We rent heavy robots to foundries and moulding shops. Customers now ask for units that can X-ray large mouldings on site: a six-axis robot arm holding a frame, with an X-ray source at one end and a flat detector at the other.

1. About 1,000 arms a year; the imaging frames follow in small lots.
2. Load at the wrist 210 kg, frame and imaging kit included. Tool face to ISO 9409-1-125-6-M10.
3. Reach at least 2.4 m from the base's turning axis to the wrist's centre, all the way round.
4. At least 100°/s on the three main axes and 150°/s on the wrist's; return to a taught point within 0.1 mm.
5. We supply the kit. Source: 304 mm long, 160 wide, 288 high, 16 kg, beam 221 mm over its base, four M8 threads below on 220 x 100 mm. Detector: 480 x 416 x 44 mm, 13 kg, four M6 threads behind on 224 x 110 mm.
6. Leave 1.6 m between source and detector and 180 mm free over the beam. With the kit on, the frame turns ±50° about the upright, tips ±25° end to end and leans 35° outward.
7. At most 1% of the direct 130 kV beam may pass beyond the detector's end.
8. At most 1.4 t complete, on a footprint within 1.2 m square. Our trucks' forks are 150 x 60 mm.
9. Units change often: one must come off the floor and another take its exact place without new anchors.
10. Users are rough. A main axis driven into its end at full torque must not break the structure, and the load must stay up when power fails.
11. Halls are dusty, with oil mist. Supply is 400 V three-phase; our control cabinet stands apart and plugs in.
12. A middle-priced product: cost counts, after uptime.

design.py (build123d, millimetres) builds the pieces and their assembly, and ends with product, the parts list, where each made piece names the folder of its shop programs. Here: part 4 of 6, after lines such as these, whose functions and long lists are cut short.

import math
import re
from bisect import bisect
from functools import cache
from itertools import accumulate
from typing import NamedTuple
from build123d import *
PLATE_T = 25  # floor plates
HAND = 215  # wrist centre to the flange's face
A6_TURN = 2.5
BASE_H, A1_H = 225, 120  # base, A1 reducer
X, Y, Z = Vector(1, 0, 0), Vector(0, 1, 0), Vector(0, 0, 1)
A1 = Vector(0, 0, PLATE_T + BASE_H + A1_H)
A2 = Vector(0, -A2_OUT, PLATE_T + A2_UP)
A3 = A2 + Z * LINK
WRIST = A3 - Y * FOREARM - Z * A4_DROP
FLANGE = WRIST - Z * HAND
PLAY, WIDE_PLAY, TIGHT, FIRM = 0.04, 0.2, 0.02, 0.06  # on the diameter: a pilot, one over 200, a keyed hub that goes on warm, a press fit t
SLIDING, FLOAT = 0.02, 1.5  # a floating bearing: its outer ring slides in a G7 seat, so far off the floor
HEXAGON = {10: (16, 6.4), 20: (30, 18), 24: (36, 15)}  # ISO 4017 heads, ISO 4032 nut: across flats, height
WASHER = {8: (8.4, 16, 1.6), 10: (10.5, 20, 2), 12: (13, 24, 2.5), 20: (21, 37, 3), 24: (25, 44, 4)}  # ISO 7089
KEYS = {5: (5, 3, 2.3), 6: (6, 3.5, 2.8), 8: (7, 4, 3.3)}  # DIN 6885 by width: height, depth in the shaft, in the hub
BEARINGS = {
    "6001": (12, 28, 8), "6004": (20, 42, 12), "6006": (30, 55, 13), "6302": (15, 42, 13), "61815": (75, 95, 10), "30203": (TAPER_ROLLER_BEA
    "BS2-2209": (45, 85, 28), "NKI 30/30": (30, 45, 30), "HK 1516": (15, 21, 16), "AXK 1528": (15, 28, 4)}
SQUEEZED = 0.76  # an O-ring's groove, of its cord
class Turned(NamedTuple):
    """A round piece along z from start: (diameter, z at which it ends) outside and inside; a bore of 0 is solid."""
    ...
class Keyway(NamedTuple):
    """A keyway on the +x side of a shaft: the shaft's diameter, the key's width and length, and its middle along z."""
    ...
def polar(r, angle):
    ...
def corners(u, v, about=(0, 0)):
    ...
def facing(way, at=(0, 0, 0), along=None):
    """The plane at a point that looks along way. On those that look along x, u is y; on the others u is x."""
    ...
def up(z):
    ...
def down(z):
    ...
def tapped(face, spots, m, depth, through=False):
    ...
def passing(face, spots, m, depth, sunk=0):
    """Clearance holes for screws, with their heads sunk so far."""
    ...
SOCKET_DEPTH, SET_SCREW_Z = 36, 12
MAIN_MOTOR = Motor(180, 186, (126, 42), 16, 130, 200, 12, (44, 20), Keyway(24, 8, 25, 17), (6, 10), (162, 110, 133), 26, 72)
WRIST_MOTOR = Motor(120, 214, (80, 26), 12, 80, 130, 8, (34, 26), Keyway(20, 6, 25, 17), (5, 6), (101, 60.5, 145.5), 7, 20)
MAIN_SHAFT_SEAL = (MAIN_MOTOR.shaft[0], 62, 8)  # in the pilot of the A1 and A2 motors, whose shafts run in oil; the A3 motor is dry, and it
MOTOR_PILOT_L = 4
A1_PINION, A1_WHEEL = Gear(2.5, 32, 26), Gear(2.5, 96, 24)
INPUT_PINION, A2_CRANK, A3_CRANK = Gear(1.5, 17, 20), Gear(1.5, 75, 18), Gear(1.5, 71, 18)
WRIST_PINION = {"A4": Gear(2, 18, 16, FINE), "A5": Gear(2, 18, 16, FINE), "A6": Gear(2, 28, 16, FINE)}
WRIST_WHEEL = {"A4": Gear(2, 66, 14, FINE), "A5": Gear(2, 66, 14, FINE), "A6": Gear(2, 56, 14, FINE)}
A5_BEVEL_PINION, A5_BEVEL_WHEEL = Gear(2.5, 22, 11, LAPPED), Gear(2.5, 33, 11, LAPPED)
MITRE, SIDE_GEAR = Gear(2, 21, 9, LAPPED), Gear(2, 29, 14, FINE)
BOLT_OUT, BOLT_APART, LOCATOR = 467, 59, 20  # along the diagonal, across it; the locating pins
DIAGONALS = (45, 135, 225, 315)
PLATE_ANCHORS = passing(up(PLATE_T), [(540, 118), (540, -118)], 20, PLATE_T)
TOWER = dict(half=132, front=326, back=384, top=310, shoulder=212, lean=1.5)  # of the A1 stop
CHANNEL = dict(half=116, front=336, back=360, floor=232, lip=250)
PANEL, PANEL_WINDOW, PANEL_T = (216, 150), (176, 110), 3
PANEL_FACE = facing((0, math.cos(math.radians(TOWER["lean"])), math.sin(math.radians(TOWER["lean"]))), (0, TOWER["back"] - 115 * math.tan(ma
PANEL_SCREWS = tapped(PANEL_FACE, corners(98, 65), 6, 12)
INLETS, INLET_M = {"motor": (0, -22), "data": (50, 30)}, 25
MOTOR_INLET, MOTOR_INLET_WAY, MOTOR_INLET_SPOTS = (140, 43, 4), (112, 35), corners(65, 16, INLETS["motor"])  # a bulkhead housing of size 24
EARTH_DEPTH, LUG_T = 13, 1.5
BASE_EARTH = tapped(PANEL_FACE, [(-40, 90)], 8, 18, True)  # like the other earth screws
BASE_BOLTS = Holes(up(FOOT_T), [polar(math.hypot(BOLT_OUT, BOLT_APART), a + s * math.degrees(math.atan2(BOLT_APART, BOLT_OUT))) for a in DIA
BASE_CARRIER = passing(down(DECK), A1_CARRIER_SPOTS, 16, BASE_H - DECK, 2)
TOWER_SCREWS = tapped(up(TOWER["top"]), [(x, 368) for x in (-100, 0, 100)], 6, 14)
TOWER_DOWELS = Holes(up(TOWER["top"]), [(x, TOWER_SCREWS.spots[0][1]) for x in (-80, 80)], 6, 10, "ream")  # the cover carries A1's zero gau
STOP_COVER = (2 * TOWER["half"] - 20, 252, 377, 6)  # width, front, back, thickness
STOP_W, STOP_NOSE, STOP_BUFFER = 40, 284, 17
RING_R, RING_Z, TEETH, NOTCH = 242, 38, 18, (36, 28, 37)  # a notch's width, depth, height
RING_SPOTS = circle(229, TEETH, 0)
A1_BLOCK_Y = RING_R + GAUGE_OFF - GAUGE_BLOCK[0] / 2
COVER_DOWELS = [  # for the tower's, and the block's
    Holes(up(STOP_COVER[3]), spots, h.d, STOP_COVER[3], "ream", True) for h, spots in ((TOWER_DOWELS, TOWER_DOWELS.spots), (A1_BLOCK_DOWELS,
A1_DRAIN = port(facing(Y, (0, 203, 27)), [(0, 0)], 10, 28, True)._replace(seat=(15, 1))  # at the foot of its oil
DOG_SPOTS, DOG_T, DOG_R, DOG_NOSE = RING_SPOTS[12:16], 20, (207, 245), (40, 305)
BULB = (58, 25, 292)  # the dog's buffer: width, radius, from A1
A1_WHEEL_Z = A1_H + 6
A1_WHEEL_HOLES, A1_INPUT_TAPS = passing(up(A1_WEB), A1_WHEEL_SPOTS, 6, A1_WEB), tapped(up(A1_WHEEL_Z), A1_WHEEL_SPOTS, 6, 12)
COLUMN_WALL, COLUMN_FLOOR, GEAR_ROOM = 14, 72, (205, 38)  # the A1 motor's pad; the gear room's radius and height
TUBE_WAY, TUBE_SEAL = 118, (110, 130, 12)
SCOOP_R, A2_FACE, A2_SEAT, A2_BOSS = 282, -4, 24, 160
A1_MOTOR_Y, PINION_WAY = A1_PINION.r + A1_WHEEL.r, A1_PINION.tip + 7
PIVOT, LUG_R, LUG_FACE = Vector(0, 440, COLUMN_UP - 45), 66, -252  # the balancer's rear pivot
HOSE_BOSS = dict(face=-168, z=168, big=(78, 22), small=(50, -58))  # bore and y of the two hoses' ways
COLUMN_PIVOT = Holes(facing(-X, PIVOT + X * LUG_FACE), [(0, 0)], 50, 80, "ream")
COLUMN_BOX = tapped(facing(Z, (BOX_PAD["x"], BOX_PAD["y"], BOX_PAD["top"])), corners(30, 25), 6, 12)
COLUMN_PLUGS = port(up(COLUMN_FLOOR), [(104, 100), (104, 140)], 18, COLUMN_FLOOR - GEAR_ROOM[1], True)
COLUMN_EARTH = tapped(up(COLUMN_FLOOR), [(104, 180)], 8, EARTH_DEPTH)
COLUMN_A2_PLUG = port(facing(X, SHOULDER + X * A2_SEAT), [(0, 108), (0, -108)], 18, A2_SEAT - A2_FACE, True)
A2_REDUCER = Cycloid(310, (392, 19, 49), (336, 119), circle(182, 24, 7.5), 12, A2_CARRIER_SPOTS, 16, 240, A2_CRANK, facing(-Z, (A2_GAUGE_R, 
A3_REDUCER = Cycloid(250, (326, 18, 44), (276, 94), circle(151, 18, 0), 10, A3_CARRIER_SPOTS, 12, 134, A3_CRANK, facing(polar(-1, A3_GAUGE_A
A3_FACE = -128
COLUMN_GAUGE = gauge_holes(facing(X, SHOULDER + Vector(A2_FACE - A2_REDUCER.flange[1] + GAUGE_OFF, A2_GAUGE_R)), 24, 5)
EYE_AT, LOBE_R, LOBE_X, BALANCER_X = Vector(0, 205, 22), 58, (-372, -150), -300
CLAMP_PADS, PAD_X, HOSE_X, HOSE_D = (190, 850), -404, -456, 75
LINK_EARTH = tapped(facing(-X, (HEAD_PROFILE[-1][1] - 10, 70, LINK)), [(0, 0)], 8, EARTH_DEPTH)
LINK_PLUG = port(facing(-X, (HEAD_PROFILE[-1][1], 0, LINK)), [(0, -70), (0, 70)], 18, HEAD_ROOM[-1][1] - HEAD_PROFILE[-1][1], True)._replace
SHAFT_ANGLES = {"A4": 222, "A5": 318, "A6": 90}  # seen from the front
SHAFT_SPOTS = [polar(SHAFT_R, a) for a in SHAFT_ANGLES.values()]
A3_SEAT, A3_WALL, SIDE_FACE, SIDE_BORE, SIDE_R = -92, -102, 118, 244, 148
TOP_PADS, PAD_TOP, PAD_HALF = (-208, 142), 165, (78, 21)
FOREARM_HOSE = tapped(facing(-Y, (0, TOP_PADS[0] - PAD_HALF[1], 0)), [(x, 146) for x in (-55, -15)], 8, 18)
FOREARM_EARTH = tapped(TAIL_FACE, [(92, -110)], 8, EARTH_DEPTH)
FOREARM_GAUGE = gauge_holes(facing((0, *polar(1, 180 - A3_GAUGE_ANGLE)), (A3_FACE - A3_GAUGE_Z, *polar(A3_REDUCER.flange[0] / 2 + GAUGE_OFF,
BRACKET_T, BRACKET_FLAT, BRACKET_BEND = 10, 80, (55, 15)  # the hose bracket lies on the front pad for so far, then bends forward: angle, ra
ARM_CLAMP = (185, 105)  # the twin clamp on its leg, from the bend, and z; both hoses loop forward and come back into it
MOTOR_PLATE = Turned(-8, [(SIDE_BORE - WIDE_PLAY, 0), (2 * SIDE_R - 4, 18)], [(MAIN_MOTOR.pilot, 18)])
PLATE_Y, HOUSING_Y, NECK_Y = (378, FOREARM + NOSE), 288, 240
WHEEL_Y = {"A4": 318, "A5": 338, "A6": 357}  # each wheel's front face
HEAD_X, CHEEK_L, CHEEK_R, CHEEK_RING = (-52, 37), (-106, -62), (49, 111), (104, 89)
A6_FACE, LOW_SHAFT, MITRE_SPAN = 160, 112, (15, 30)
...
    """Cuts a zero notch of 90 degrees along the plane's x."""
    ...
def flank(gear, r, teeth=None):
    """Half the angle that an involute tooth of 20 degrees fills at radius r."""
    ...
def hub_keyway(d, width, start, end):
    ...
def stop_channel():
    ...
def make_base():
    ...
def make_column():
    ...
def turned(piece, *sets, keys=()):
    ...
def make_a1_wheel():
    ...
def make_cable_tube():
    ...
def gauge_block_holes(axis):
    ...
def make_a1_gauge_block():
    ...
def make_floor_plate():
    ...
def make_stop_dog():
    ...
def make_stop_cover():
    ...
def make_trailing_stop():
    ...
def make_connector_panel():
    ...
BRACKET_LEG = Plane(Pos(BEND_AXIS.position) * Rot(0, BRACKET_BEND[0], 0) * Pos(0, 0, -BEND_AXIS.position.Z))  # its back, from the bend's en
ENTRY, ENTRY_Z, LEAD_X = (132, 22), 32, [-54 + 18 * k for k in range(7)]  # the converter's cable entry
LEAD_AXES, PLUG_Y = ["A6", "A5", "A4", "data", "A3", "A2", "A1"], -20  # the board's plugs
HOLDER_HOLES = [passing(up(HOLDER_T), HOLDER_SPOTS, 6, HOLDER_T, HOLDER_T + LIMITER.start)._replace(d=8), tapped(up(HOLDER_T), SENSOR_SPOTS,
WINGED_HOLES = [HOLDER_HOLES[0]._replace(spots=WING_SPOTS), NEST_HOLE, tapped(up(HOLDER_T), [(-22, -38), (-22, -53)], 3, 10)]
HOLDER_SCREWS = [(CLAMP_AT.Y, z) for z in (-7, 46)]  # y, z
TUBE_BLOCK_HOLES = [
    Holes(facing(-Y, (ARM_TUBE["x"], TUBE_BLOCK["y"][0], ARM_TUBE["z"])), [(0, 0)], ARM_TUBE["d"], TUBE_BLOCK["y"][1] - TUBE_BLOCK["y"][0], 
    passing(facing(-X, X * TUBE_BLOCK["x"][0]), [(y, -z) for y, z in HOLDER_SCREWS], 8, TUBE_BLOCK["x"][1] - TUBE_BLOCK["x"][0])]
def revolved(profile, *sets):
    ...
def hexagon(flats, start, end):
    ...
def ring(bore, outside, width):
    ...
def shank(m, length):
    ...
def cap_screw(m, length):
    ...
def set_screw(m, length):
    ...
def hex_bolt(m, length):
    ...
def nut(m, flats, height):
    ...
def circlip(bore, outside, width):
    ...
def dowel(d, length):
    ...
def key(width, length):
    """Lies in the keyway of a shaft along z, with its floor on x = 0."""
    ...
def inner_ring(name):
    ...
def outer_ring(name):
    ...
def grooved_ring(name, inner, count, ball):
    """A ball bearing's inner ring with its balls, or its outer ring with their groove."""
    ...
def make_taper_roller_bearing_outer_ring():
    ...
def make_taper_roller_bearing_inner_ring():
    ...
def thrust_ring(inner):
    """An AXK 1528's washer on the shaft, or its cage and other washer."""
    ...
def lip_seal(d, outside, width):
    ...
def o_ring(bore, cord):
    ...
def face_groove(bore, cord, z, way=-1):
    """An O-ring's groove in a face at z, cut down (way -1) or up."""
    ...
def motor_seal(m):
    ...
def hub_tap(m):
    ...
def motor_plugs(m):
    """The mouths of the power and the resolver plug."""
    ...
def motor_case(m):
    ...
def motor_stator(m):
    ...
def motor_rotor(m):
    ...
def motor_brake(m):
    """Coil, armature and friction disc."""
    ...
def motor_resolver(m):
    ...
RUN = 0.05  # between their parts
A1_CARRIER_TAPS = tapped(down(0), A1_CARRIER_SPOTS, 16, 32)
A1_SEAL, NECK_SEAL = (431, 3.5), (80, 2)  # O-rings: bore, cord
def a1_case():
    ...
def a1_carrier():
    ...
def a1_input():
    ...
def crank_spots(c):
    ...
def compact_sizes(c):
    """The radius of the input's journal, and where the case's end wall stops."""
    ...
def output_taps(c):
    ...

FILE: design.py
def compact_output(c):
    (journal, wall), (d, face), bore = compact_sizes(c), c.output, c.shaft[1] / 2 + 3 * bool(c.shaft[1])
    with BuildPart() as output:
        add(spun([(journal + RUN, wall + 0.1), (d / 2, wall + 0.1), (d / 2, face), (c.pilot / 2, face), (c.pilot / 2, face - 4), (bore, face - 4), (bore, face - 17.9), (journal + RUN, face - 17.9)]))
        if c is A4_REDUCER:  # the oil passes through it into the wrist
            cut(face_groove(*NECK_SEAL, face))
            notch(A4_MARK)
        drill(output_taps(c))
    return output.part


def input_key(c):
    d, _, _, back = c.shaft
    width, length = BEVEL_KEY if c.end_m else (5, 12)
    return Keyway(d, width, length, back - 1 - length / 2)


def input_tap(c):
    return tapped(down(c.shaft[2]), [(0, 0)], c.end_m, 2 * c.end_m + 2)


def compact_input(c):
    d, bore, start, back = c.shaft
    end = c.output[1] - 18
    fit, taps = (-SLIDING, [input_tap(c)]) if c.end_m else (TIGHT, [])
    return turned(Turned(start, [(d + fit, back + c.shim), (d + 6, end)], [(bore, end)] if bore else []), *taps, keys=[input_key(c)])


def bevel_front(gear, mate):
    """From a bevel gear's apex to the flat face inside its teeth."""
    far = math.hypot(gear.r, mate.r)
    return (1 - gear.width / far) * (mate.r + 1.6 * gear.module * gear.r / far)


@cache
def bevel_gear(gear, mate, bore, hub, back, key=5):
    """A bevel gear with its cone's apex at the origin, its hub toward +z, a tooth and the keyway toward +x."""
    cone = math.atan2(gear.teeth, mate.teeth)
    far, m, sin, cos = gear.r / math.sin(cone), gear.module, math.sin(cone), math.cos(cone)
    heel = lambda high, f=1: (f * (gear.r + high * cos), f * (far * cos - high * sin))
    toe = (far - gear.width) / far
    rim, front = heel(-2.4 * m), heel(-1.6 * m, toe)
    virtual = gear._replace(teeth=gear.teeth / cos)
    side = [(high, 180 / gear.teeth - flank(virtual, virtual.r + high) / cos) for high in (-1.25 * m, -0.6 * m, 0, 0.5 * m, 1.05 * m)]
    rays = [Vector(*polar(heel(high)[0], s * half), heel(high)[1]) for s in (1, -1) for high, half in [*side, (2 * m, side[-1][1])][::s]]
    gap = Solid.make_loft([Wire.make_polygon([p * (f * far / p.dot(Vector(sin, 0, cos))) for p in rays]) for f in (toe - 0.12, 1.12)], ruled=True)
    with BuildPart() as part:
        add(spun([(bore / 2, front[1]), front, heel(m, toe), heel(m), rim, (hub / 2, rim[1]), (hub / 2, back), (bore / 2, back)]))
        cut(*(gap.rotate(Axis.Z, (k + 0.5) * 360 / gear.teeth) for k in range(gear.teeth)))
        hub_keyway(bore, key, 0, back)
    return part.part


# ================================================================ bought: fittings and instruments
def dog_buffer():
    width, r, at = BULB
    with BuildPart() as part:
        add(rod(facing(X, (0, -at, DOG_T / 2)), r, -width / 2, width / 2))
        cut(block((-DOG_NOSE[0] / 2, DOG_NOSE[0] / 2), (-DOG_NOSE[1], 0), (0, DOG_T)))
    return part.part


def channel_buffer():
    c = CHANNEL
    with BuildPart() as part:
        add(prism(stop_channel()[0][0], Plane.XY, c["floor"], TOWER["top"]))
        add(block((c["half"] - STOP_BUFFER, c["half"]), (0, 400), (0, 400)), mode=Mode.INTERSECT)
    return part.part


def accumulator():
    shell = [(62 * math.sin(math.radians(a)) ** 0.8, -94 + 70 * math.cos(math.radians(a))) for a in (12, 35, 60, 90, 120, 145, 166)]
    with BuildPart() as part:
        with BuildSketch(Plane.XZ):
            with BuildLine():
                Spline(*shell)
                Polyline(shell[-1], (shell[-1][0], -174), (0, -174), (0, 12), (9, 12), (9, 0), (15, 0), (15, shell[0][1]), shell[0])
            make_face()
        revolve(axis=Axis.Z)
        add(hexagon(32, -20, -4))
        cut(rod(Plane.XY, 4, -60, 12))
    return part.part


def data_receptacle():
    return revolved([(0, -14), (INLET_M / 2, -14), (INLET_M / 2, 0), (16, 0), (16, 4), (11.5, 4), (11.5, 22), (9.5, 22), (9.5, 8), (0, 8)])


def motor_receptacle():
    (long, wide, thick), about = MOTOR_INLET, INLETS["motor"]
    with BuildPart() as part:
        for u, v, start, end in ((long, wide, 0, thick), (120, wide, thick, 27), (MOTOR_INLET_WAY[0] - 1, MOTOR_INLET_WAY[1] - 1, -14, 0)):
            add(prism(outline(corners(u / 2, v / 2, about), 3), Plane.XY, start, end))
        cut(prism(outline(corners(55, 17, about), 2), Plane.XY, 14, 27))
        drill(passing(up(thick), MOTOR_INLET_SPOTS, 4, thick))
    return part.part


LUG_MOUTH = Vector(30, 0, 3.6)


def earth_lug():
    with BuildPart() as lug:
        add(prism(hull((7.5, 0, 0), (3, 18, 0)), Plane.XY, 0, LUG_T))
        add(rod(facing(X, LUG_MOUTH), 3.5, -15, 0))
        cut(rod(Plane.XY, 4.2, 0, LUG_T))
    return lug.part


def hose_sleeve(hose, bore):
    return revolved([(hose / 2, -20), (bore / 2 + 0.2, -20), (bore / 2 + 0.2, 0), (bore / 2 + 6, 0), (bore / 2 + 6, 4), (hose / 2, 4)])


def cable_entry():
    (w, h), y = ENTRY, CONVERTER[1] / 2
    with BuildPart() as part:
        for grow, start, end in ((0, y - CONVERTER_T, y), (3, y, y + 6), (0.7, y - CONVERTER_T - 2, y - CONVERTER_T)):
            add(prism(outline(corners(w / 2 + grow, h / 2 + grow, (0, ENTRY_Z)), 4 + grow), Plane.XZ, start, end))
        cut(*(rod(Plane.XZ, 3.5, y - 6, y + 7, (x, ENTRY_Z)) for x in LEAD_X))
    return part.part


def pillar(length):
    with BuildPart() as part:
        add(hexagon(5.5, 0, length))
        add(spun([*shank(3, 6), (0, 0)]))
        cut(rod(Plane.XY, 1.5, length - 10, length))
    return part.part


CLAMP_HIGH, CLAMP_FOOT = PAD_X - HOSE_X, 12


def hose_clamp(apart, m, *hoses):
    """Stands on z = 0, with hoses (diameter, height) along y."""
    with BuildPart() as part:
        add(prism(outline(corners(apart + 14, 17), 8), Plane.XY, 0, CLAMP_FOOT))
        add([rod(Plane.XZ, d / 2 + 7, -16, 16, (0, high)) for d, high in hoses])
        cut(*(rod(Plane.XZ, d / 2, -20, 20, (0, high)) for d, high in hoses))
        drill(passing(up(CLAMP_FOOT), [(-apart, 0), (apart, 0)], m, CLAMP_FOOT))
    return part.part


def hose_socket():
    r = BOX_HOLES["leads"][2] / 2
    return revolved([(r - 5, 5), (r - 1, 5), (r + 0.5, 0), (r, 0), (r, -BOX_T), (r + 6, -BOX_T), (r + 6, -40), (HOSE_D / 2, -40), (HOSE_D / 2, -8), (r - 5, -8)])


def trumpet():
    r = BOX_HOLES["hose"][2] / 2
    return revolved([(HOSE_D / 2 + 1, -10), (r - 1, -10), (r + 0.5, -BOX_T), (r, -BOX_T), (r, 0), (66, 0), (66, 5), (52, 8), (56, 30), (70, 44), (66, 48), (48, 34), (HOSE_D / 2 + 1, 10)])


RETRACTOR_TAPS = tapped(down(0), [(0, -y) for _, y in RETRACTOR_SPOTS], 6, 15)

def retractor_rail():
    """A rectangular tube, which holds the spring, between two end blocks."""
    (_, front), (_, back) = RETRACTOR_SPOTS
    with BuildPart() as rail:
        add(block((-12, 12), (front, back), (10, 26)))
        add([block((-20, 20), (y - RETRACTOR["end"] / 2, y + RETRACTOR["end"] / 2), (0, 30)) for y in (front, back)])
        drill(RETRACTOR_TAPS)
    return rail.part


def retractor_saddle():
    r = LOOP_R - HOSE_D / 2
    with BuildPart() as saddle:
        add(spun([(0, 32), (r + 12, 32), (r + 12, 35), (r, 35), (r, 108), (r + 12, 108), (r + 12, 111), (r - 3, 111), (r - 3, 35), (0, 35)]))
        cut(block((-200, 200), (-200, RETRACTOR["carriage"][0]), (0, 120)))
        add(block((-20, 20), RETRACTOR["carriage"], (4, 32)))
        cut(block((-12.1, 12.1), RETRACTOR["carriage"], (9.9, 26.1)))
    return saddle.part


BALL_JOINT, NECK_TOP = Pos(0, 0, 42) * Rot(0, 0, 40) * Rot(0, 20, 0), 48
HOLDER_TAPS = tapped(facing(-X, X * (TUBE_BLOCK["x"][1] - CLAMP_AT.X)), [(0, -z) for _, z in HOLDER_SCREWS], 8, 21)


def hose_holder():
    with BuildPart() as part:
        add(spun([(30, -32), (50, -32), (50, -22), (58, -22), (58, 12), (55, 12), (55, 44), (61, 46), (61, 52), (52, 54), (30, 54)]))
        add(spun([(31, -12), (48, -12), (50, 0), (49, 14), (42, 30), (49, 32), (49, 44), (44, NECK_TOP), (36, NECK_TOP), (36, NECK_TOP - 20), (31, NECK_TOP - 20)], Plane(BALL_JOINT)))
        add(block((TUBE_BLOCK["x"][1] - CLAMP_AT.X, -38), (-28, 28), TUBE_BLOCK["z"]))
        for z in (-16, -2):  # the latch of its band
            add(block((44, 64), (-34, -10), (z, z + 8)))
        drill(HOLDER_TAPS)
    return part.part


END_BEND, END_TURN, END_STRAIGHT, END_STEPS = 70, 45, 74, 44


def end_frame(s):
    """The plane across the ribbed hose at s along it, from the holder's mouth."""
    angle, rest = min(math.degrees(s / END_BEND), END_TURN), max(s - END_BEND * math.radians(END_TURN), 0)
    c, n = polar(1, angle)
    return Plane((END_BEND * (1 - c) + rest * n, 0, END_BEND * n + rest * c), Y, (n, 0, c))


END_LENGTH = END_BEND * math.radians(END_TURN) + END_STRAIGHT


def ribbed_hose():
    steps = [k * END_LENGTH / END_STEPS for k in range(END_STEPS + 1)]
    wall = lambda radii, more: Solid.make_loft([at * Wire.make_circle(r) for at, r in [(end_frame(0).offset(-20 - more), radii[0]), *zip(map(end_frame, steps), radii)]], ruled=True)
    with BuildPart() as part:
        add(wall([36 if k < 2 else 39 - 4 * (k % 2) for k in range(END_STEPS + 1)], 0))
        cut(Solid.make_loft([at * Wire.make_circle(31) for at in (end_frame(0).offset(-21), *map(end_frame, steps[::4]), end_frame(END_LENGTH + 1))], ruled=True))
    return part.part


def hose_clip():
    with BuildPart() as clip:
        add(rod(Plane.XY, 39.7, -3, 3))
        add(rod(facing(Y, X * 42.5), 4, -9, 9))  # its worm
        cut(rod(Plane.XY, 39, -5, 5))
    return clip.part


SOURCE_TAPS = SHELF_HOLES._replace(face=down(SOURCE_Z[0]), d=8, depth=16, kind="tap", through=False, seat=(0, 0))
SOURCE_PLUG, SOURCE_FAN = Vector(-1216, -SOURCE_HALF - 62, -722), facing(-Y, (-1174, -SOURCE_HALF, -721))
SOURCE_PANEL = block((-1243, -1144), (-SOURCE_HALF, 5 - SOURCE_HALF), (-751, -691))


def source():
    (x0, x1), (low, top), r = SOURCE_X, SOURCE_Z, SOURCE_HALF
    face = outline([(-r, low), (r, low), (r, top), (-r, top)])
    with BuildPart() as part:
        add(prism(face.fillet_2d(r - 1, face.vertices().group_by(Axis.Y)[-1]), SIDE, x0, x1))
        fillet([e for e in part.edges() if abs(e.center().X - x1) < 0.01 and e.center().Z > low + 1], 4)
        for x in (*range(-1032, -985, 10), *range(-1236, -1215, 10)):  # vents
            cut(block((x, x + 4), (-42, 42), (top - 13, top + 1)))
        cut(SOURCE_PANEL)
        for at in (*(facing(X, (x1, 0, z)) for z in (-585, -613)), *(facing(Y * s, (x1 - 12, s * r, low + 11)) for s in (1, -1))):  # its cover's screws
            add(spun([(0, -1), (2.8, -1), (2.8, 0.6), (1.4, 1.7), (0, 1.7)], at))
        drill(SOURCE_TAPS)
    return part.part


def source_window():
    return revolved([(0, 0), (25, 0), (25, 18), (23, 20), (12, 20), (12, 14), (0, 14)])


def source_panel():
    """With the fan's grille."""
    spokes = [prism(outline([polar(30, a - 3), polar(30, a + 3), polar(30, a + 177), polar(30, a + 183)]), SOURCE_FAN, -5, 2) for a in (0, 60, 120)]
    with BuildPart() as panel:
        add(SOURCE_PANEL)
        for inner, outer in ((8, 13), (15, 20), (22, 27)):
            cut(rod(SOURCE_FAN, outer, -4, 1).cut(rod(SOURCE_FAN, inner, -5, 2), *spokes))
    return panel.part


def source_plug():
    """Along z from its cable's end."""
    length = -SOURCE_PLUG.Y - SOURCE_HALF
    return turned(Turned(0, [(18, 12), (21, length - 20), (24, length - 4), (22, length)]))


DETECTOR_TAPS = tapped(facing(X, X * DETECTOR_X[1]), BACK_SPOTS, 6, 12)
DETECTOR_PLUGS = [Vector(sum(DETECTOR_X) / 2, DETECTOR[0] / 2 + 10, z) for z in (-535, -610)]
WINDOW_T = 3
DETECTOR_BUMPERS = [
    *(facing(Y * s, (DETECTOR_X[1] - 14, s * DETECTOR[0] / 2, DETECTOR_Z + v)) for s in (1, -1) for v in (-178, 178)),
    *(facing(Z, (DETECTOR_X[1] - 14, u, DETECTOR_Z + DETECTOR[1] / 2)) for u in (-220, 220))]


def detector():
    with BuildPart() as part:
        add(prism(outline(corners(DETECTOR[0] / 2, DETECTOR[1] / 2, (0, DETECTOR_Z)), 4), SIDE, DETECTOR_X[0] + WINDOW_T, DETECTOR_X[1]))
        for mouth in DETECTOR_PLUGS:
            add(rod(facing(Y, mouth), 8, -11, 0))
        cut(prism(outline([(DETECTOR_X[0], DETECTOR_Z - 175), (DETECTOR_X[1] - 10, DETECTOR_Z - 135), (DETECTOR_X[1] - 10, DETECTOR_Z + 135), (DETECTOR_X[0], DETECTOR_Z + 175)]), Plane.XZ, DETECTOR[0] / 2 - 2, DETECTOR[0] / 2))  # the step in its edge
        drill(DETECTOR_TAPS)
    return part.part


def detector_window():
    with BuildPart() as part:
        add(prism(outline(corners(DETECTOR[0] / 2, DETECTOR[1] / 2, (0, DETECTOR_Z)), 4), SIDE, DETECTOR_X[0], DETECTOR_X[0] + WINDOW_T))
        cut(prism(outline(corners(162, 152, (-50, DETECTOR_Z + 6)), 6), SIDE, DETECTOR_X[0], DETECTOR_X[0] + 1.5))
    return part.part


def detector_bumper():
    return revolved([(0, 0), (7, 0), (7, 5), (5, 7), (0, 7)])


SENSOR_HOLES = passing(up(SENSOR[2]), SENSOR_SPOTS, 4, SENSOR[2], 4)


def sensor():
    with BuildPart() as part:
        add(prism(outline(corners(SENSOR[0] / 2, SENSOR[1] / 2, (0, SENSOR_Z)), 6), Plane.XY, 0, SENSOR[2]))
        add(rod(facing(-Y, (0, SENSOR_Z - SENSOR[1] / 2, SENSOR[2] / 2)), 4, -1, 24))
        drill(SENSOR_HOLES)
    return part.part


# ================================================================ where everything stands
def frame(origin, axis, along=None, turned_by=0):
    return Location(facing(axis, origin, along)) * Rot(0, 0, turned_by)


def meshed(gear, turned_by, other, toward):
    """How far a spur gear is turned that meshes with a gear which is turned so far, and lies at the angle toward from it."""
    return toward + 180 + 180 / other.teeth - (turned_by - toward) * gear.teeth / other.teeth


def bevel_meshed(place, gear, other, axis):
    """The place of a bevel gear along axis that meshes with the one at place."""
    at = Plane(place)
    off = math.degrees(math.atan2(Vector(axis).cross(at.x_dir).dot(at.z_dir), Vector(axis).dot(at.x_dir)))
    return frame(at.origin, axis, at.z_dir, 180 / other.teeth - off * gear.teeth / other.teeth)


def turn_of(place):
    """How far a piece that lies along -x is turned from y."""
    way = Plane(place).x_dir
    return math.degrees(math.atan2(-way.Z, way.Y))


def along(place, z):
    return place * Pos(0, 0, z)


def heads(place, *sets, lift=0):
    """The places of screws whose heads bear on these holes' face, on their counterbores, or so far over it."""
    return [place * Location(h.face) * Pos(u, v, lift - h.seat[1]) for h in sets for u, v in h.spots]


def key_at(place, k):
    return place * Pos(k.d / 2 - KEYS[k.width][1], 0, k.at)


BASE_AT, RING_AT, COLUMN_AT, LINK_AT, FOREARM_AT, WRIST_AT = Pos(Z * PLATE_T), Pos(Z * (PLATE_T + BASE_H)), Pos(A1), Pos(A2), Pos(A3), Pos(WRIST)
TOOL_AT, BOX_AT, CONVERTER_AT = Pos(FLANGE) * Rot(0, 0, A6_TURN), Pos(A3 + Z * PAD_TOP), COLUMN_AT * Location(COLUMN_BOX.face)
PLATES_AT, PANEL_AT, DOG_AT = [Rot(0, 0, a) for a in DIAGONALS], BASE_AT * Location(PANEL_FACE), along(RING_AT, RING_Z - DOG_T)
MOTOR_PLATE_AT = frame(A3 + X * SIDE_FACE, X)
MOTORS_AT = {
    "A1": frame(A1 + Vector(0, A1_MOTOR_Y, COLUMN_FLOOR), -Z, -Y), "A2": frame(A2 + X * A2_SEAT, -X, Y), "A3": frame(A3 + X * (SIDE_FACE + MOTOR_PLATE.end), -X, Y),
    **{a: frame(WRIST + Vector(x, WRIST_MOTOR_Y, z), -Y, -Z if z < 0 else X) for a, (x, z) in zip(SHAFT_ANGLES, SHAFT_SPOTS)}}
CYCLOIDS = {"A2": (A2_REDUCER, frame(A2 + X * A2_FACE, -X)), "A3": (A3_REDUCER, frame(A3 + X * A3_FACE, -X))}
CRANKS_AT = {a: [at * Pos(*spot, c.gears) * Rot(0, 0, meshed(INPUT_PINION, 0, c.crank, 120 * k)) for k, spot in enumerate(crank_spots(c))] for a, (c, at) in CYCLOIDS.items()}
SHAFTS_AT = {a: frame(WRIST + Vector(x, 0, z), Y, X, meshed(WRIST_WHEEL[a], 0, WRIST_PINION[a], -SHAFT_ANGLES[a])) for a, (x, z) in zip(SHAFT_ANGLES, SHAFT_SPOTS)}
ROTORS_AT = {
    "A1": MOTORS_AT["A1"] * Rot(0, 0, 180 / A1_PINION.teeth), "A2": MOTORS_AT["A2"], "A3": MOTORS_AT["A3"],
    **{a: along(at, WRIST_MOTOR_Y) * Rot(180, 0, 0) for a, at in SHAFTS_AT.items()}}
PINIONS_AT = {a: along(ROTORS_AT[a], MAIN_MOTOR.shaft[1] - SOCKET_DEPTH + 1) for a in ("A1", "A2", "A3")}
STUBS_AT = [end for at in SHAFTS_AT.values() for end in (along(at, SHAFT_START), along(at, SHAFT_END) * Rot(180, 0, 0))]
A1_INPUT_AT = RING_AT * Rot(0, 0, 90)
PLATE_AT, HOUSING_AT, CORE_AT = frame(WRIST + Y * PLATE_Y[1], -Y), frame(WRIST + Y * PLATE_Y[0], -Y), frame(WRIST, Y)
COMPACTS = {"A4": (A4_REDUCER, frame(WRIST + Y * HOUSING_Y, -Y)), "A5": (A5_REDUCER, frame(WRIST + X * HEAD_X[1], X)), "A6": (A6_REDUCER, frame(WRIST - Z * A6_FACE, -Z))}
A5_GEAR_AT, CROSS_AT = bevel_meshed(CORE_AT, A5_BEVEL_PINION, A5_BEVEL_WHEEL, X), bevel_meshed(CORE_AT, MITRE, MITRE, -X)
END_WASHER_AT = along(A5_GEAR_AT, bevel_front(A5_BEVEL_WHEEL, A5_BEVEL_PINION)) * Rot(180, 0, 0)
IDLER_TURN = meshed(SIDE_GEAR, turn_of(CROSS_AT), SIDE_GEAR, math.degrees(math.atan2(-IDLER[1], IDLER[0])))
IDLER_AT = frame(WRIST + Vector(-SIDE_GEAR_X, *IDLER), -X, Y, IDLER_TURN)
LOW_AT = frame(WRIST - Z * LOW_SHAFT, -X, Y, meshed(SIDE_GEAR, IDLER_TURN, SIDE_GEAR, math.degrees(math.atan2(LOW_SHAFT + IDLER[1], -IDLER[0]))))
A6_GEAR_AT = bevel_meshed(LOW_AT, MITRE, MITRE, -Z)
INPUTS_AT = {"A4": COMPACTS["A4"][1], "A5": along(A5_GEAR_AT, HEAD_X[1]), "A6": along(A6_GEAR_AT, A6_FACE - LOW_SHAFT)}
OUTPUTS_AT = {"A4": COMPACTS["A4"][1], "A5": COMPACTS["A5"][1], "A6": TOOL_AT * frame(Z * (HAND - A6_FACE), -Z)}
TRUNNION_AT, CAP_AT, FLANGE_AT = frame(WRIST, -X), frame(WRIST + X * CHEEK_R[1], X), TOOL_AT * frame(Z * FLANGE_T, -Z)
GAUGE_BLOCKS_AT = {"A1": BASE_AT * frame((0, A1_BLOCK_Y, TOWER["top"] + STOP_COVER[3]), Z, Y), "A4": HOUSING_AT * Pos(A4_BLOCK_X, 0, HOUSING_L)}
REAR_PIVOT, FRONT_PIVOT = A1 + PIVOT + X * BALANCER_X, A2 + EYE_AT + X * BALANCER_X
PULL = REACH.normalized()
BALANCER_AT, PIVOT_PIN_AT = frame(REAR_PIVOT, PULL, X), COLUMN_AT * Location(COLUMN_PIVOT.face)
MANIFOLD_AT, GLAND_AT = along(BALANCER_AT, MANIFOLD["at"]), along(BALANCER_AT, BARREL_END)
CYLINDER_EYE_AT, ROD_EYE_AT = frame(REAR_PIVOT, X, PULL), frame(FRONT_PIVOT, -X, -PULL)
EYE_SIDES = [ROD_EYE_AT, ROD_EYE_AT * Rot(180, 0, 0)]
FRONT, BACK_FACE = TOOL_AT * Location(Plane.XZ.offset(FRAME_Y)), TOOL_AT * Location(Plane.XZ.offset(-FRAME_Y))  # the frames' outer faces, both looking to the front
TRUSS_BOLTS = NODES + BAR_NODES + ADAPTER_NODES


def both_frames(spots, lift=0):
    return [FRONT * Pos(x, z, lift) for x, z in spots] + [BACK_FACE * Pos(x, z, -lift) * Rot(180, 0, 0) for x, z in spots]


BRACE_WAYS = {s: Vector(-s * math.sin(math.radians(BRACE_SLOPE)), 0, -math.cos(math.radians(BRACE_SLOPE))) for s in (-1, 1)}  # in and down
BARS_AT = [TOOL_AT * frame((x, INSIDE / 2, z), -Y, BRACE_WAYS[1 if x > 0 else -1]) for x, z in BAR_NODES]
BRACES_AT = [TOOL_AT * frame(Vector(s * (BAR_TOP[0] + BAR_LOW[0]) / 2, 0, (BAR_TOP[1] + BAR_LOW[1]) / 2) + way * BAR / 2, way, Y.cross(way)) for s, way in BRACE_WAYS.items()]
BACK_AT, SPIDER_AT = TOOL_AT * frame(X * DETECTOR_X[1], X), TOOL_AT * frame(X * ARM_X[1], X)
HOLDERS_AT, WINGED_AT = [FRONT * Pos(*spot) for spot in HOLDERS.values()], FRONT * Pos(*RIGHT_HOLDER)
BRACKET_AT = FOREARM_AT * Location(FOREARM_HOSE.face)
CLAMPS_AT = [*(LINK_AT * frame((PAD_X, 0, z), -X) for z in CLAMP_PADS), BRACKET_AT * Location(BRACKET_LEG) * Pos(-ARM_CLAMP[0], ARM_CLAMP[1], BRACKET_T) * Rot(0, 0, 90)]
SET_CLAMP_AT = BOX_AT * frame((*SET_CLAMP, 0), -Z)
LUGS_AT = {body: heads(at, h)[0] * Rot(0, 0, way) for body, at, h, way in (("frame", BASE_AT, BASE_EARTH, 180), ("column", COLUMN_AT, COLUMN_EARTH, 90), ("link", LINK_AT, LINK_EARTH, 130), ("forearm", FOREARM_AT, FOREARM_EARTH, 0))}
HOSE_END_AT = along(TOOL_AT * Pos(CLAMP_AT) * BALL_JOINT, NECK_TOP)
RETRACTOR_AT = BOX_AT * Pos(LOOP_X, 0, BOX_T)
HOSE_SOCKET_AT, TRUMPET_AT = (BOX_AT * frame((x, BOX_Y[0], z), -Y) for x, z, _ in BOX_HOLES.values())
WEAR_RINGS = [
    ("forearm", Vector(296, -1100, 1912), Vector(-0.1, -1, -0.34)), ("forearm", Vector(274, -1240, 1872), Vector(-0.15, -1, -0.28)),
    ("forearm", Vector(251, -1380, 1833), Vector(-0.16, -1, -0.26)), ("tool", Vector(205, -1650, 1770), Vector(-0.45, -0.85, -0.33))]
WEAR_RING = (96, 26)

# ================================================================ the parts list
PIECES, BODIES, COPIES, PLACES = {}, {}, {}, {}
IVORY, GREY, BLACK, STEEL, BARE = "#e9e3cf paint", "#403f3b paint", "#1d1e20 paint", "steel", "aluminium"
IRON, A356, ALLOY, GEAR_STEEL, SHAFT_STEEL, C45, S355 = "ductile iron", "aluminium A356", "aluminium 6061-T6", "case-hardening steel 16MnCr5", "alloy steel 42CrMo4", "steel C45", "structural steel S355"
# The A356 castings are aged to T6, 42CrMo4 comes quenched and tempered, and the arm's screws are of class 10.9 and set with threadlocker


def listed(name, shape, bodies, places, facts):
    """Enters a piece and its copies in the list; bodies: the one that carries them all, or one for each."""
    places = [places] if isinstance(places, Location) else list(places)
    PIECES[name], COPIES[name] = facts, [f"{name}-{k + 1}" for k in range(len(places))]
    PLACES.update(zip(COPIES[name], places))
    for copy, on in zip(COPIES[name], [bodies] * len(places) if isinstance(bodies, str) else bodies, strict=True):
        BODIES.setdefault(on, []).append(copy)
    return [place * shape for place in places]


def made(name, shape, bodies, places, material, finish, **more):
    return listed(name, shape, bodies, places, {"folder": name.lower().replace(" ", "_"), "material": material, "finish": finish, **more})


def bought(name, shape, bodies, places, sold_as, finish=None, **more):
    return listed(name, shape, bodies, places, {"bought": sold_as, **({"finish": finish} if finish else {}), **more})


def screws(name, m, length, bodies, places, finish="blackened steel"):
    return bought(name, cap_screw(m, length), bodies, places, f"ISO4762 M{m}x{length}", finish)


def keys(name, width, length, bodies, places):
    return bought(name, key(width, length), bodies, places, f"feather key {width} x {KEYS[width][0]} x {length}, round ends, steel C45", STEEL, material=C45)


def seals(name, size, bodies, places, rubber="NBR"):
    """Lip seals to DIN 3760; those on shafts that run at a motor's speed are of FKM."""
    return bought(name, lip_seal(*size), bodies, places, "rotary shaft seal {} x {} x {}, type A, {}".format(*size, rubber.lower()), "black rubber", material=f"rubber {rubber}")


def o_rings(name, bore, cord, bodies, places):
    return bought(name, o_ring(bore, cord), bodies, places, f"ORING {bore:g}x{cord:g}", "black rubber")


def face_seals(name, size, bodies, faces, way=-1):
    """O-rings in the grooves of these faces."""
    return o_rings(name, *size, bodies, [along(at, way * SQUEEZED * size[1] / 2) for at in faces])


def set_screws(name, m, length, bodies, places):
    return bought(name, set_screw(m, length), bodies, places, f"ISO4026 M{m}x{length}", "blackened steel")


def rings(name, size, bodies, places, balls=None, sealed=False):
    kind = {
        "30203": "taper roller bearing {}", "BS2-2209": "sealed spherical roller bearing {}-2RS with grease groove", "NKI 30/30": "needle bearing {} C3 with grease groove",
        "AXK 1528": "needle thrust bearing {} with both washers"}.get(size, "ball bearing {}-2RS C3, greased for life" if sealed else "ball bearing {} C3")
    inner = "inner" in name
    if size == "30203":
        shape = make_taper_roller_bearing_inner_ring() if inner else make_taper_roller_bearing_outer_ring()
    elif balls:
        shape = grooved_ring(size, inner, *balls)
    else:
        shape = thrust_ring(inner) if size == "AXK 1528" else (inner_ring if inner else outer_ring)(size)
    return bought(name, shape, bodies, places, kind.format(size) + ", {} x {} x {}".format(*BEARINGS[size]), STEEL)


def circlips(name, din, d, groove, bodies, places, shape=None):
    """DIN 471 on a shaft or DIN 472 in a bore of diameter d, whose axis is the places' z."""
    floor, start, width = groove
    thick, rim = round(width - (0.15 if width > 3 else 0.1), 2), round(0.055 * d + 0.9, 1)  # without a shape of its own, its rim is drawn at its mean width
    shape = shape or (circlip(floor, floor + 2 * rim, thick) if din == 471 else circlip(floor - 2 * rim, floor, thick))
    sold_as = f"{'external' if din == 471 else 'internal'} circlip DIN{din} {d} x {thick:g}"
    return bought(name, shape, bodies, [along(at, start) for at in places], sold_as, "blackened steel", material="spring steel", flexible=True)


def shims(name, size, bodies, places):
    return bought(name, ring(size[0] + 0.1, size[1] - 0.1, size[2]), bodies, places, "shim ring {} x {} x {}, steel, DIN 988".format(*size), STEEL)


def female(*sets):
    return [{"male": False, "d": h.d, "pitch": h.pitch, "from": h.face.from_local_coords(spot), "to": h.face.from_local_coords((*spot, -h.depth))} for h in sets for spot in h.spots]


def male(d, pitch, length):
    return [{"male": True, "d": d, "pitch": pitch, "from": [0, 0, 0], "to": [0, 0, -length]}]


MAIN, WRIST_AXES = ("A1", "A2", "A3"), ("A4", "A5", "A6")
STATORS = {"A1": "column", "A2": "column", "A3": "forearm", "A4": "forearm", "A5": "forearm", "A6": "forearm"}
SOLD = {  # the reducers are built to the arm's seats by their maker, with their zero notches and drains
    "main": "AC servo motor 180 mm, 400 V, 5.5 kW, 26 N m, 72 N m peak, 5500 rpm, with 24 V spring brake and resolver",
    "wrist": "AC servo motor 120 mm, 400 V, 2.5 kW, 7 N m, 20 N m peak, 7000 rpm, with 24 V spring brake and resolver",
    "A1": "hollow cycloidal reducer 85:1, 4900 N m, with main bearing and seal", "A2": "cycloidal reducer, 60 pins, 6000 N m, with main bearing and seal",
    "A3": "cycloidal reducer, 60 pins, 5200 N m, with main bearing and seal", "A4": "hollow cycloidal reducer 60:1, 1300 N m, with main bearing and seal",
    "A5": "cycloidal reducer 44:1, 1350 N m, with main bearing and seal", "A6": "cycloidal reducer 77:1, 800 N m, with main bearing and seal",
    "retractor": "spring hose retractor NW70, 170 stroke, 80 N", "source": "microfocus X-ray source 130 kV, 24 V 120 W, with interlock input",
    "detector": "flat-panel X-ray detector 300 x 300, 24 V 20 W"}


def motor_parts(name, shape, finish, grams, turns=False):
    size, axes, sold_as = (MAIN_MOTOR, MAIN, SOLD["main"]) if name.startswith("Main") else (WRIST_MOTOR, WRIST_AXES, SOLD["wrist"])
    return bought(name, shape(size), [f"{a} rotor" if turns else STATORS[a] for a in axes], [(ROTORS_AT if turns else MOTORS_AT)[a] for a in axes], sold_as, finish, grams=grams, **({"threads": female(hub_tap(size))} if turns else {}))


def motor_screws(size, axes):
    return [MOTORS_AT[a] * Location(down(-size.flange)) * Pos(*spot) for a in axes for spot in size.spots]


def hub_screws(name, size, axes):
    m, length = size.set_screw
    return set_screws(name, m, length, [f"{a} rotor" for a in axes], [ROTORS_AT[a] * frame((-(size.socket.d - PLAY) / 2 - length, 0, SET_SCREW_Z), -X) for a in axes])


def case_screws(axis):
    if axis in CYCLOIDS:
        c, at = CYCLOIDS[axis]
        return heads(at, passing(down(c.flange[1]), c.case_spots, c.case_m, 0))
    c, at = COMPACTS[axis]
    return heads(at, passing(up(c.flange[1] - 9 * (axis == "A6")), c.case_spots, c.case_m, 0))


# ================================================================ words for joins, joints, cables and the order of assembly
def copies(names):
    """The copies in a list such as "Base, Oil plug-2, Mitre gear-1-3": a piece's name stands for all of them, two numbers for a run."""
    found = []
    for name in names.split(", "):
        piece, first, last = re.fullmatch(r"(.*?)(?:-(\d+))?(?:-(\d+))?", name).groups()
        found += [name] if name[0] == "@" else COPIES[piece][int(first) - 1 : int(last or first)] if first else COPIES[piece]
    return found


def joined(names, mates, how="press"):
    """Joins copy to copy; fewer mates are shared out evenly."""
    names, mates = copies(names), copies(mates)
    return [[name, mates[k * len(mates) // len(names)], how] for k, name in enumerate(names)]


def hinge(name, on, moves, at, axis, **more):
    return {"name": name, "type": "hinge", "on": on, "moves": moves, "at": at, "axis": axis, **more}


def spindle(name, on, place):
    """A shaft that turns all round about its own z."""
    return hinge(name, on, name, place.position, Plane(place).z_dir)


def geared(follows, drive, ratio, between, **more):
    return {"follows": follows, "drive": drive, "ratio": ratio, "between": copies(between), **more}


def dowelled(h, register):
    """The tolerances of a dowel hole on the x axis, and of the pilot that the point register lies on."""
    (u, v), = h.spots
    return {"datums": [h.face.from_local_coords((u + h.d, v)), register], "features": [
        {"at": h.face.from_local_coords((u, v, -h.depth / 2)), "size": "H7", "position": DOWEL_POSITION}, {"at": register, "position": DOWEL_POSITION}]}


def put(names, way=None, travel=0):
    return {"put": copies(names), **({"from": way, "travel": travel} if way else {})}


def led(names, *path):
    return {"put": copies(names), "path": list(path)}


def own(copy, way=Z):
    return Plane(PLACES[copy]).from_local_coords(way) - PLACES[copy].position


def driven(names, travel, way=Z):
    """Steps that bring each copy in along its own axis."""
    steps = {}
    for copy in copies(names):
        steps.setdefault(tuple(round(v, 5) + 0 for v in own(copy, way)), []).append(copy)
    return [{"put": group, "from": way, "travel": travel} for way, group in steps.items()]


def sidled(names, travel, aside):
    """Steps for screws round the forearm's axis that come in from the side."""
    outward = lambda p: Vector(p.X - WRIST.X, 0, p.Z - WRIST.Z).normalized()
    return [led(copy, own(copy) * travel, outward(PLACES[copy].position) * aside) for copy in copies(names)]


def keyed(names):
    return driven(names, 30, X)


def earth(k, travel):
    return [*driven(f"Earth lug-{k}", travel), *driven(f"Earth screw-{k}", travel)]


def bench(name, *steps):
    return {"group": name, "steps": list(steps)}


def bearing(name, k, way, travel):
    return put(f"{name} outer-{k}, {name} inner-{k}", way, travel)


def motor(axis):
    size, k = ("Main", MAIN.index(axis) + 1) if axis in MAIN else ("Wrist", WRIST_AXES.index(axis) + 1)
    return ", ".join(f"{size} motor {part}-{k}" for part in ("case", "stator", "brake", "resolver", "rotor"))


def cable(d, finish, *stations):
    """Stations of (body, point) or (body, point, direction); without a direction the cable runs from the last point toward the next."""
    points = [Vector(s[1]) for s in stations]
    heading = lambda k: (points[min(k + 1, len(points) - 1)] - points[k]).normalized() if k == 0 else (points[k] - points[k - 1]).normalized() + ((points[k + 1] - points[k]).normalized() if k + 1 < len(points) else Vector())
    return {"d": d, "finish": finish, "through": [[s[0], points[k], Vector(s[2] if len(s) > 2 else heading(k)).normalized()] for k, s in enumerate(stations)]}


def on(body, *points):
    return [(body, p) for p in points]


def spot(place, *point):
    return (place * Pos(*point)).position


def socket(axis, k):
    """Where a lead ends in a motor's power (0) or resolver (1) plug."""
    at = MOTORS_AT[axis]
    return STATORS[axis], spot(at, motor_plugs(MAIN_MOTOR if axis in MAIN else WRIST_MOTOR)[k]), -Plane(at).x_dir


def inlet(name):
    return "frame", spot(PANEL_AT, *INLETS[name], PANEL_T - 14), -Y


def earthed(body):
    """Where a protective conductor ends in its lug."""
    return body, spot(LUGS_AT[body], LUG_MOUTH), -Plane(LUGS_AT[body]).x_dir


def from_board(k):
    """The start of a lead on the converter board, and its way out of the box."""
    return [("column", spot(CONVERTER_AT, LEAD_X[k], PLUG_Y, STANDOFF + BOARD[2] + 9), (0, -1, 1)), ("column", spot(CONVERTER_AT, LEAD_X[k], -CONVERTER[1] / 2 + 4, ENTRY_Z), -Y), ("column", spot(CONVERTER_AT, LEAD_X[k], -CONVERTER[1] / 2 - 10, ENTRY_Z), -Y)]


def on_tool(*points):
    return [("tool", spot(TOOL_AT, *p)) for p in points]

def sensor_lead(k):
    return "tool", spot(HOLDERS_AT[k], 0, SENSOR_Z - SENSOR[1] / 2 - 24, HOLDER_T + SENSOR[2] / 2), Z


if __name__ == "__main__":
    rotors = [f"{a} rotor" for a in WRIST_AXES]
    pinion_bearings = [along(at, y) for at in SHAFTS_AT.values() for y in PINION_BEARINGS]
    cross_shafts, cross_housings = [CROSS_AT, LOW_AT], ["wrist", "swivel"]
    cross_bearings = [place for at in cross_shafts for place in (along(at, CROSS_CUPS[0]), along(at, CROSS_CUPS[1]) * Rot(180, 0, 0))]
    thrust_bearings = [along(CORE_AT, MITRE_SPAN[1] + SHAFT_SHIM[2]), along(CORE_AT, WHEEL_Y["A6"] - SHAFT_SHIM[2]) * Rot(180, 0, 0)]
    gear_ends = [along(at, SIDE_GEAR.width) for at in (along(CROSS_AT, SIDE_GEAR_X), along(LOW_AT, SIDE_GEAR_X), IDLER_AT)]
    twice = lambda names: [name for name in names for _ in range(2)]
    quill_bearings = [along(CORE_AT, y) for y in QUILL_BEARINGS]
    small_keys = [
        ("A4 input", key_at(INPUTS_AT["A4"], input_key(A4_REDUCER))), ("A6 input", key_at(INPUTS_AT["A6"], input_key(A6_REDUCER))),
        *(("A5 tube", key_at(CORE_AT, k)) for k in TUBE_KEYS), *(("A6 shaft", key_at(CORE_AT, k)) for k in A6_SHAFT_KEYS),
        *(("cross shaft", key_at(CROSS_AT, k)) for k in CROSS_KEYS), *(("low shaft", key_at(LOW_AT, k)) for k in CROSS_KEYS)]
    oil_plugs = [("column", COLUMN_AT, COLUMN_PLUGS), ("column", COLUMN_AT, COLUMN_A2_PLUG), ("link", LINK_AT, LINK_PLUG), ("forearm", HOUSING_AT, HOUSING_PLUG), ("wrist", WRIST_AT, BODY_PLUG)]
    drain_plugs = [("column", RING_AT, A1_DRAIN), *(("swivel", WRIST_AT, h) for h in SWIVEL_PLUGS)]
    gauges = [
        ("frame", GAUGE_BLOCKS_AT["A1"], gauge_block_holes("A1")[0]), ("column", COLUMN_AT, COLUMN_GAUGE[0]), ("forearm", FOREARM_AT, FOREARM_GAUGE[0]),
        ("forearm", GAUGE_BLOCKS_AT["A4"], gauge_block_holes("A4")[0]), ("swivel", WRIST_AT, A5_GAUGE[0]), ("swivel", WRIST_AT, A6_GAUGE[0])]
    nipples = [("cylinder", CYLINDER_EYE_AT, FOOT_EYE_GREASE[0]), ("rod", ROD_EYE_AT, ROD_EYE_GREASE[0])]
    block_stud, block_screw = heads(TOOL_AT, TUBE_BLOCK_HOLES[1])
    carried = lambda rows: ([on for on, _, h in rows for _ in h.spots], [p for _, at, h in rows for p in heads(at, h)])
    holder_heads = [*(p for at in HOLDERS_AT for p in heads(at, HOLDER_HOLES[0])), *heads(WINGED_AT, WINGED_HOLES[0])]
    sleeve_at = lambda way: COLUMN_AT * frame((HOSE_BOSS["face"], HOSE_BOSS[way][1], HOSE_BOSS["z"]), -X)
    board_top = STANDOFF + BOARD[2]
    pillar_l = CONVERTER[2] - CONVERTER_T - board_top

    assembly = Compound(children=[
        *made("Floor plate", make_floor_plate(), "frame", PLATES_AT, S355, GREY),  # Floor plate
        *bought("Anchor", turned(Turned(-50, [(20, 0)])), "frame", [p for at in PLATES_AT for p in heads(at, PLATE_ANCHORS, lift=25)], "ROD M20x50", "zinc steel"),  # Anchor
        *bought("Anchor washer", ring(*WASHER[20]), "frame", [p for at in PLATES_AT for p in heads(at, PLATE_ANCHORS)], "ISO7089 M20", "zinc steel"),  # Anchor washer
        *bought("Anchor nut", nut(20, *HEXAGON[20]), "frame", [p for at in PLATES_AT for p in heads(at, PLATE_ANCHORS, lift=WASHER[20][2])], "ISO4032 M20", "zinc steel"),  # Anchor nut
        *bought("Locating pin", dowel(LOCATOR, 40), "frame", [at * Pos(BOLT_OUT, 0, 2) for at in PLATES_AT[::2]], "ISO2338 20x40"),  # Locating pin
        *made("Base", make_base(), "frame", BASE_AT, IRON, GREY),  # Base
        *bought("Base washer", ring(*WASHER[24]), "frame", heads(BASE_AT, BASE_BOLTS), "ISO7089 M24", "zinc steel"),  # Base washer
        *bought("Base bolt", hex_bolt(24, 55), "frame", heads(BASE_AT, BASE_BOLTS, lift=WASHER[24][2]), "ISO4017 M24x55", "zinc steel"),  # Base bolt
        *made("Connector panel", make_connector_panel(), "frame", PANEL_AT, "steel DC01", GREY),  # Connector panel
        *screws("Panel screw", 6, 12, "frame", heads(BASE_AT, PANEL_SCREWS, lift=PANEL_T)),  # Panel screw
        *bought("Motor receptacle", motor_receptacle(), "frame", along(PANEL_AT, PANEL_T), "keyed rectangular receptacle size 24B, six power modules, 690 V 70 A", BARE, grams=450),  # Motor receptacle
        *screws("Receptacle screw", 4, 12, "frame", [PANEL_AT * Pos(*spot, PANEL_T + MOTOR_INLET[2]) for spot in MOTOR_INLET_SPOTS], "zinc steel"),  # Receptacle screw
        *bought("Receptacle nut", nut(4, 7, 3.2), "frame", [PANEL_AT * Pos(*spot, -3.2) for spot in MOTOR_INLET_SPOTS], "ISO4032 M4", "zinc steel"),  # Receptacle nut
        *bought("Data receptacle", data_receptacle(), "frame", PANEL_AT * Pos(*INLETS["data"], PANEL_T), "keyed circular receptacle M23, 17 poles, 60 V 7 A", "nickel", grams=70, threads=male(INLET_M, 1.5, 14)),  # Data receptacle
        *bought("Lock nut", nut(INLET_M, 30, 4), "frame", PANEL_AT * Pos(*INLETS["data"], -4), "lock nut M25 x 1.5", "nickel", threads=[{"male": False, "d": INLET_M, "pitch": 1.5, "from": [0, 0, 4], "to": [0, 0, 0]}]),  # Lock nut
        *bought("Earth lug", earth_lug(), list(LUGS_AT), LUGS_AT.values(), "crimp ring terminal M8, bare, 10 mm2", "tin", material="copper"),  # Earth lug
        *screws("Earth screw", 8, 12, list(LUGS_AT), [along(at, LUG_T) for at in LUGS_AT.values()], "zinc steel"),  # Earth screw
        *made("Trailing stop", make_trailing_stop(), "trailing stop", BASE_AT * Location(SIDE.offset(-STOP_W / 2)), C45, "blackened steel"),  # Trailing stop
        *bought("Channel buffer", channel_buffer(), "frame", [BASE_AT, BASE_AT * Pos(0, CHANNEL["front"] + CHANNEL["back"]) * Rot(0, 0, 180)], "polyurethane buffer pad 78 x 24 x 17", "black rubber", material="TPU"),  # Channel buffer
        *bought("Tower dowel", dowel(6, 16), "frame", heads(BASE_AT, TOWER_DOWELS, lift=-TOWER_DOWELS.depth), "ISO2338 6x16"),  # Tower dowel
        *made("Stop cover", make_stop_cover(), "frame", along(BASE_AT, TOWER["top"]), S355, GREY),  # Stop cover
        *screws("Stop cover screw", 6, 16, "frame", heads(BASE_AT, TOWER_SCREWS, lift=STOP_COVER[3])),  # Stop cover screw
        *bought("Block dowel", dowel(4, 12), "frame", heads(along(BASE_AT, TOWER["top"]), COVER_DOWELS[1], lift=-STOP_COVER[3]), "ISO2338 4x12"),  # Block dowel
        *made("A1 gauge block", make_a1_gauge_block(), "frame", GAUGE_BLOCKS_AT["A1"], ALLOY, GREY),  # A1 gauge block
        *screws("A1 block screw", 6, 30, "frame", heads(GAUGE_BLOCKS_AT["A1"], gauge_block_holes("A1")[-1])),  # A1 block screw
        *bought("A1 reducer carrier", a1_carrier(), "frame", RING_AT, SOLD["A1"], STEEL, grams=55000, threads=female(A1_CARRIER_TAPS)),  # A1 reducer carrier
        *bought("A1 reducer case", a1_case(), "column", RING_AT, SOLD["A1"], IVORY, grams=58000, threads=female(A1_DRAIN)),  # A1 reducer case
        *bought("A1 reducer input", a1_input(), "A1 input", A1_INPUT_AT, SOLD["A1"], STEEL, grams=5000, threads=female(A1_INPUT_TAPS)),  # A1 reducer input
        *screws("A1 carrier screw", 16, 60, "frame", heads(BASE_AT, BASE_CARRIER)),  # A1 carrier screw
        *screws("A1 case screw", 12, 110, "column", [RING_AT * Pos(*spot, RING_Z) * Rot(180, 0, 0) for spot in RING_SPOTS if spot not in DOG_SPOTS], IVORY),  # A1 case screw
        *made("Stop dog", make_stop_dog(), "column", DOG_AT, SHAFT_STEEL, IVORY),  # Stop dog
        *bought("Dog buffer", dog_buffer(), "column", DOG_AT, "polyurethane buffer cap 50 x 58", "#e9e3cf plastic", material="TPU"),  # Dog buffer
        *screws("Dog screw", 12, 130, "column", [DOG_AT * Pos(*spot) * Rot(180, 0, 0) for spot in DOG_SPOTS], IVORY),  # Dog screw
        *face_seals("A1 O-ring", A1_SEAL, "column", [along(RING_AT, A1_H)]),  # A1 O-ring
        *made("Cable tube", make_cable_tube(), "frame", RING_AT, S355, STEEL),  # Cable tube
        *seals("Tube seal", TUBE_SEAL, "column", along(COLUMN_AT, GEAR_ROOM[1] + TUBE_SEAL[2]) * Rot(180, 0, 0)),  # Tube seal
        *made("A1 wheel", make_a1_wheel(), "A1 input", along(A1_INPUT_AT, A1_WHEEL_Z), GEAR_STEEL, STEEL),  # A1 wheel
        *screws("A1 wheel screw", 6, 25, "A1 input", heads(along(A1_INPUT_AT, A1_WHEEL_Z), A1_WHEEL_HOLES)),  # A1 wheel screw
        *made("Column", make_column(), "column", COLUMN_AT, IRON, IVORY),  # Column
        *bought("Big hose sleeve", hose_sleeve(HOSE_D, HOSE_BOSS["big"][0]), "column", sleeve_at("big"), "hose grommet NW70", "black rubber", material="rubber EPDM"),  # Big hose sleeve
        *bought("Small hose sleeve", hose_sleeve(SET_D, HOSE_BOSS["small"][0]), "column", sleeve_at("small"), "hose grommet NW36", "black rubber", material="rubber EPDM"),  # Small hose sleeve
        *motor_parts("Main motor case", motor_case, BLACK, 6600),  # Main motor case
        *motor_parts("Main motor stator", motor_stator, "copper", 7600),  # Main motor stator
        *motor_parts("Main motor brake", motor_brake, "blackened steel", 1800),  # Main motor brake
        *motor_parts("Main motor resolver", motor_resolver, "brass", 250),  # Main motor resolver
        *motor_parts("Main motor rotor", motor_rotor, STEEL, 7900, True),  # Main motor rotor
        *seals("Motor shaft seal", MAIN_SHAFT_SEAL, "column", [along(MOTORS_AT[a], MOTOR_PILOT_L - MAIN_SHAFT_SEAL[2]) for a in ("A1", "A2")], "FKM"),  # Motor shaft seal
        *face_seals("Main motor O-ring", motor_seal(MAIN_MOTOR), [STATORS[a] for a in MAIN], [MOTORS_AT[a] for a in MAIN]),  # Main motor O-ring
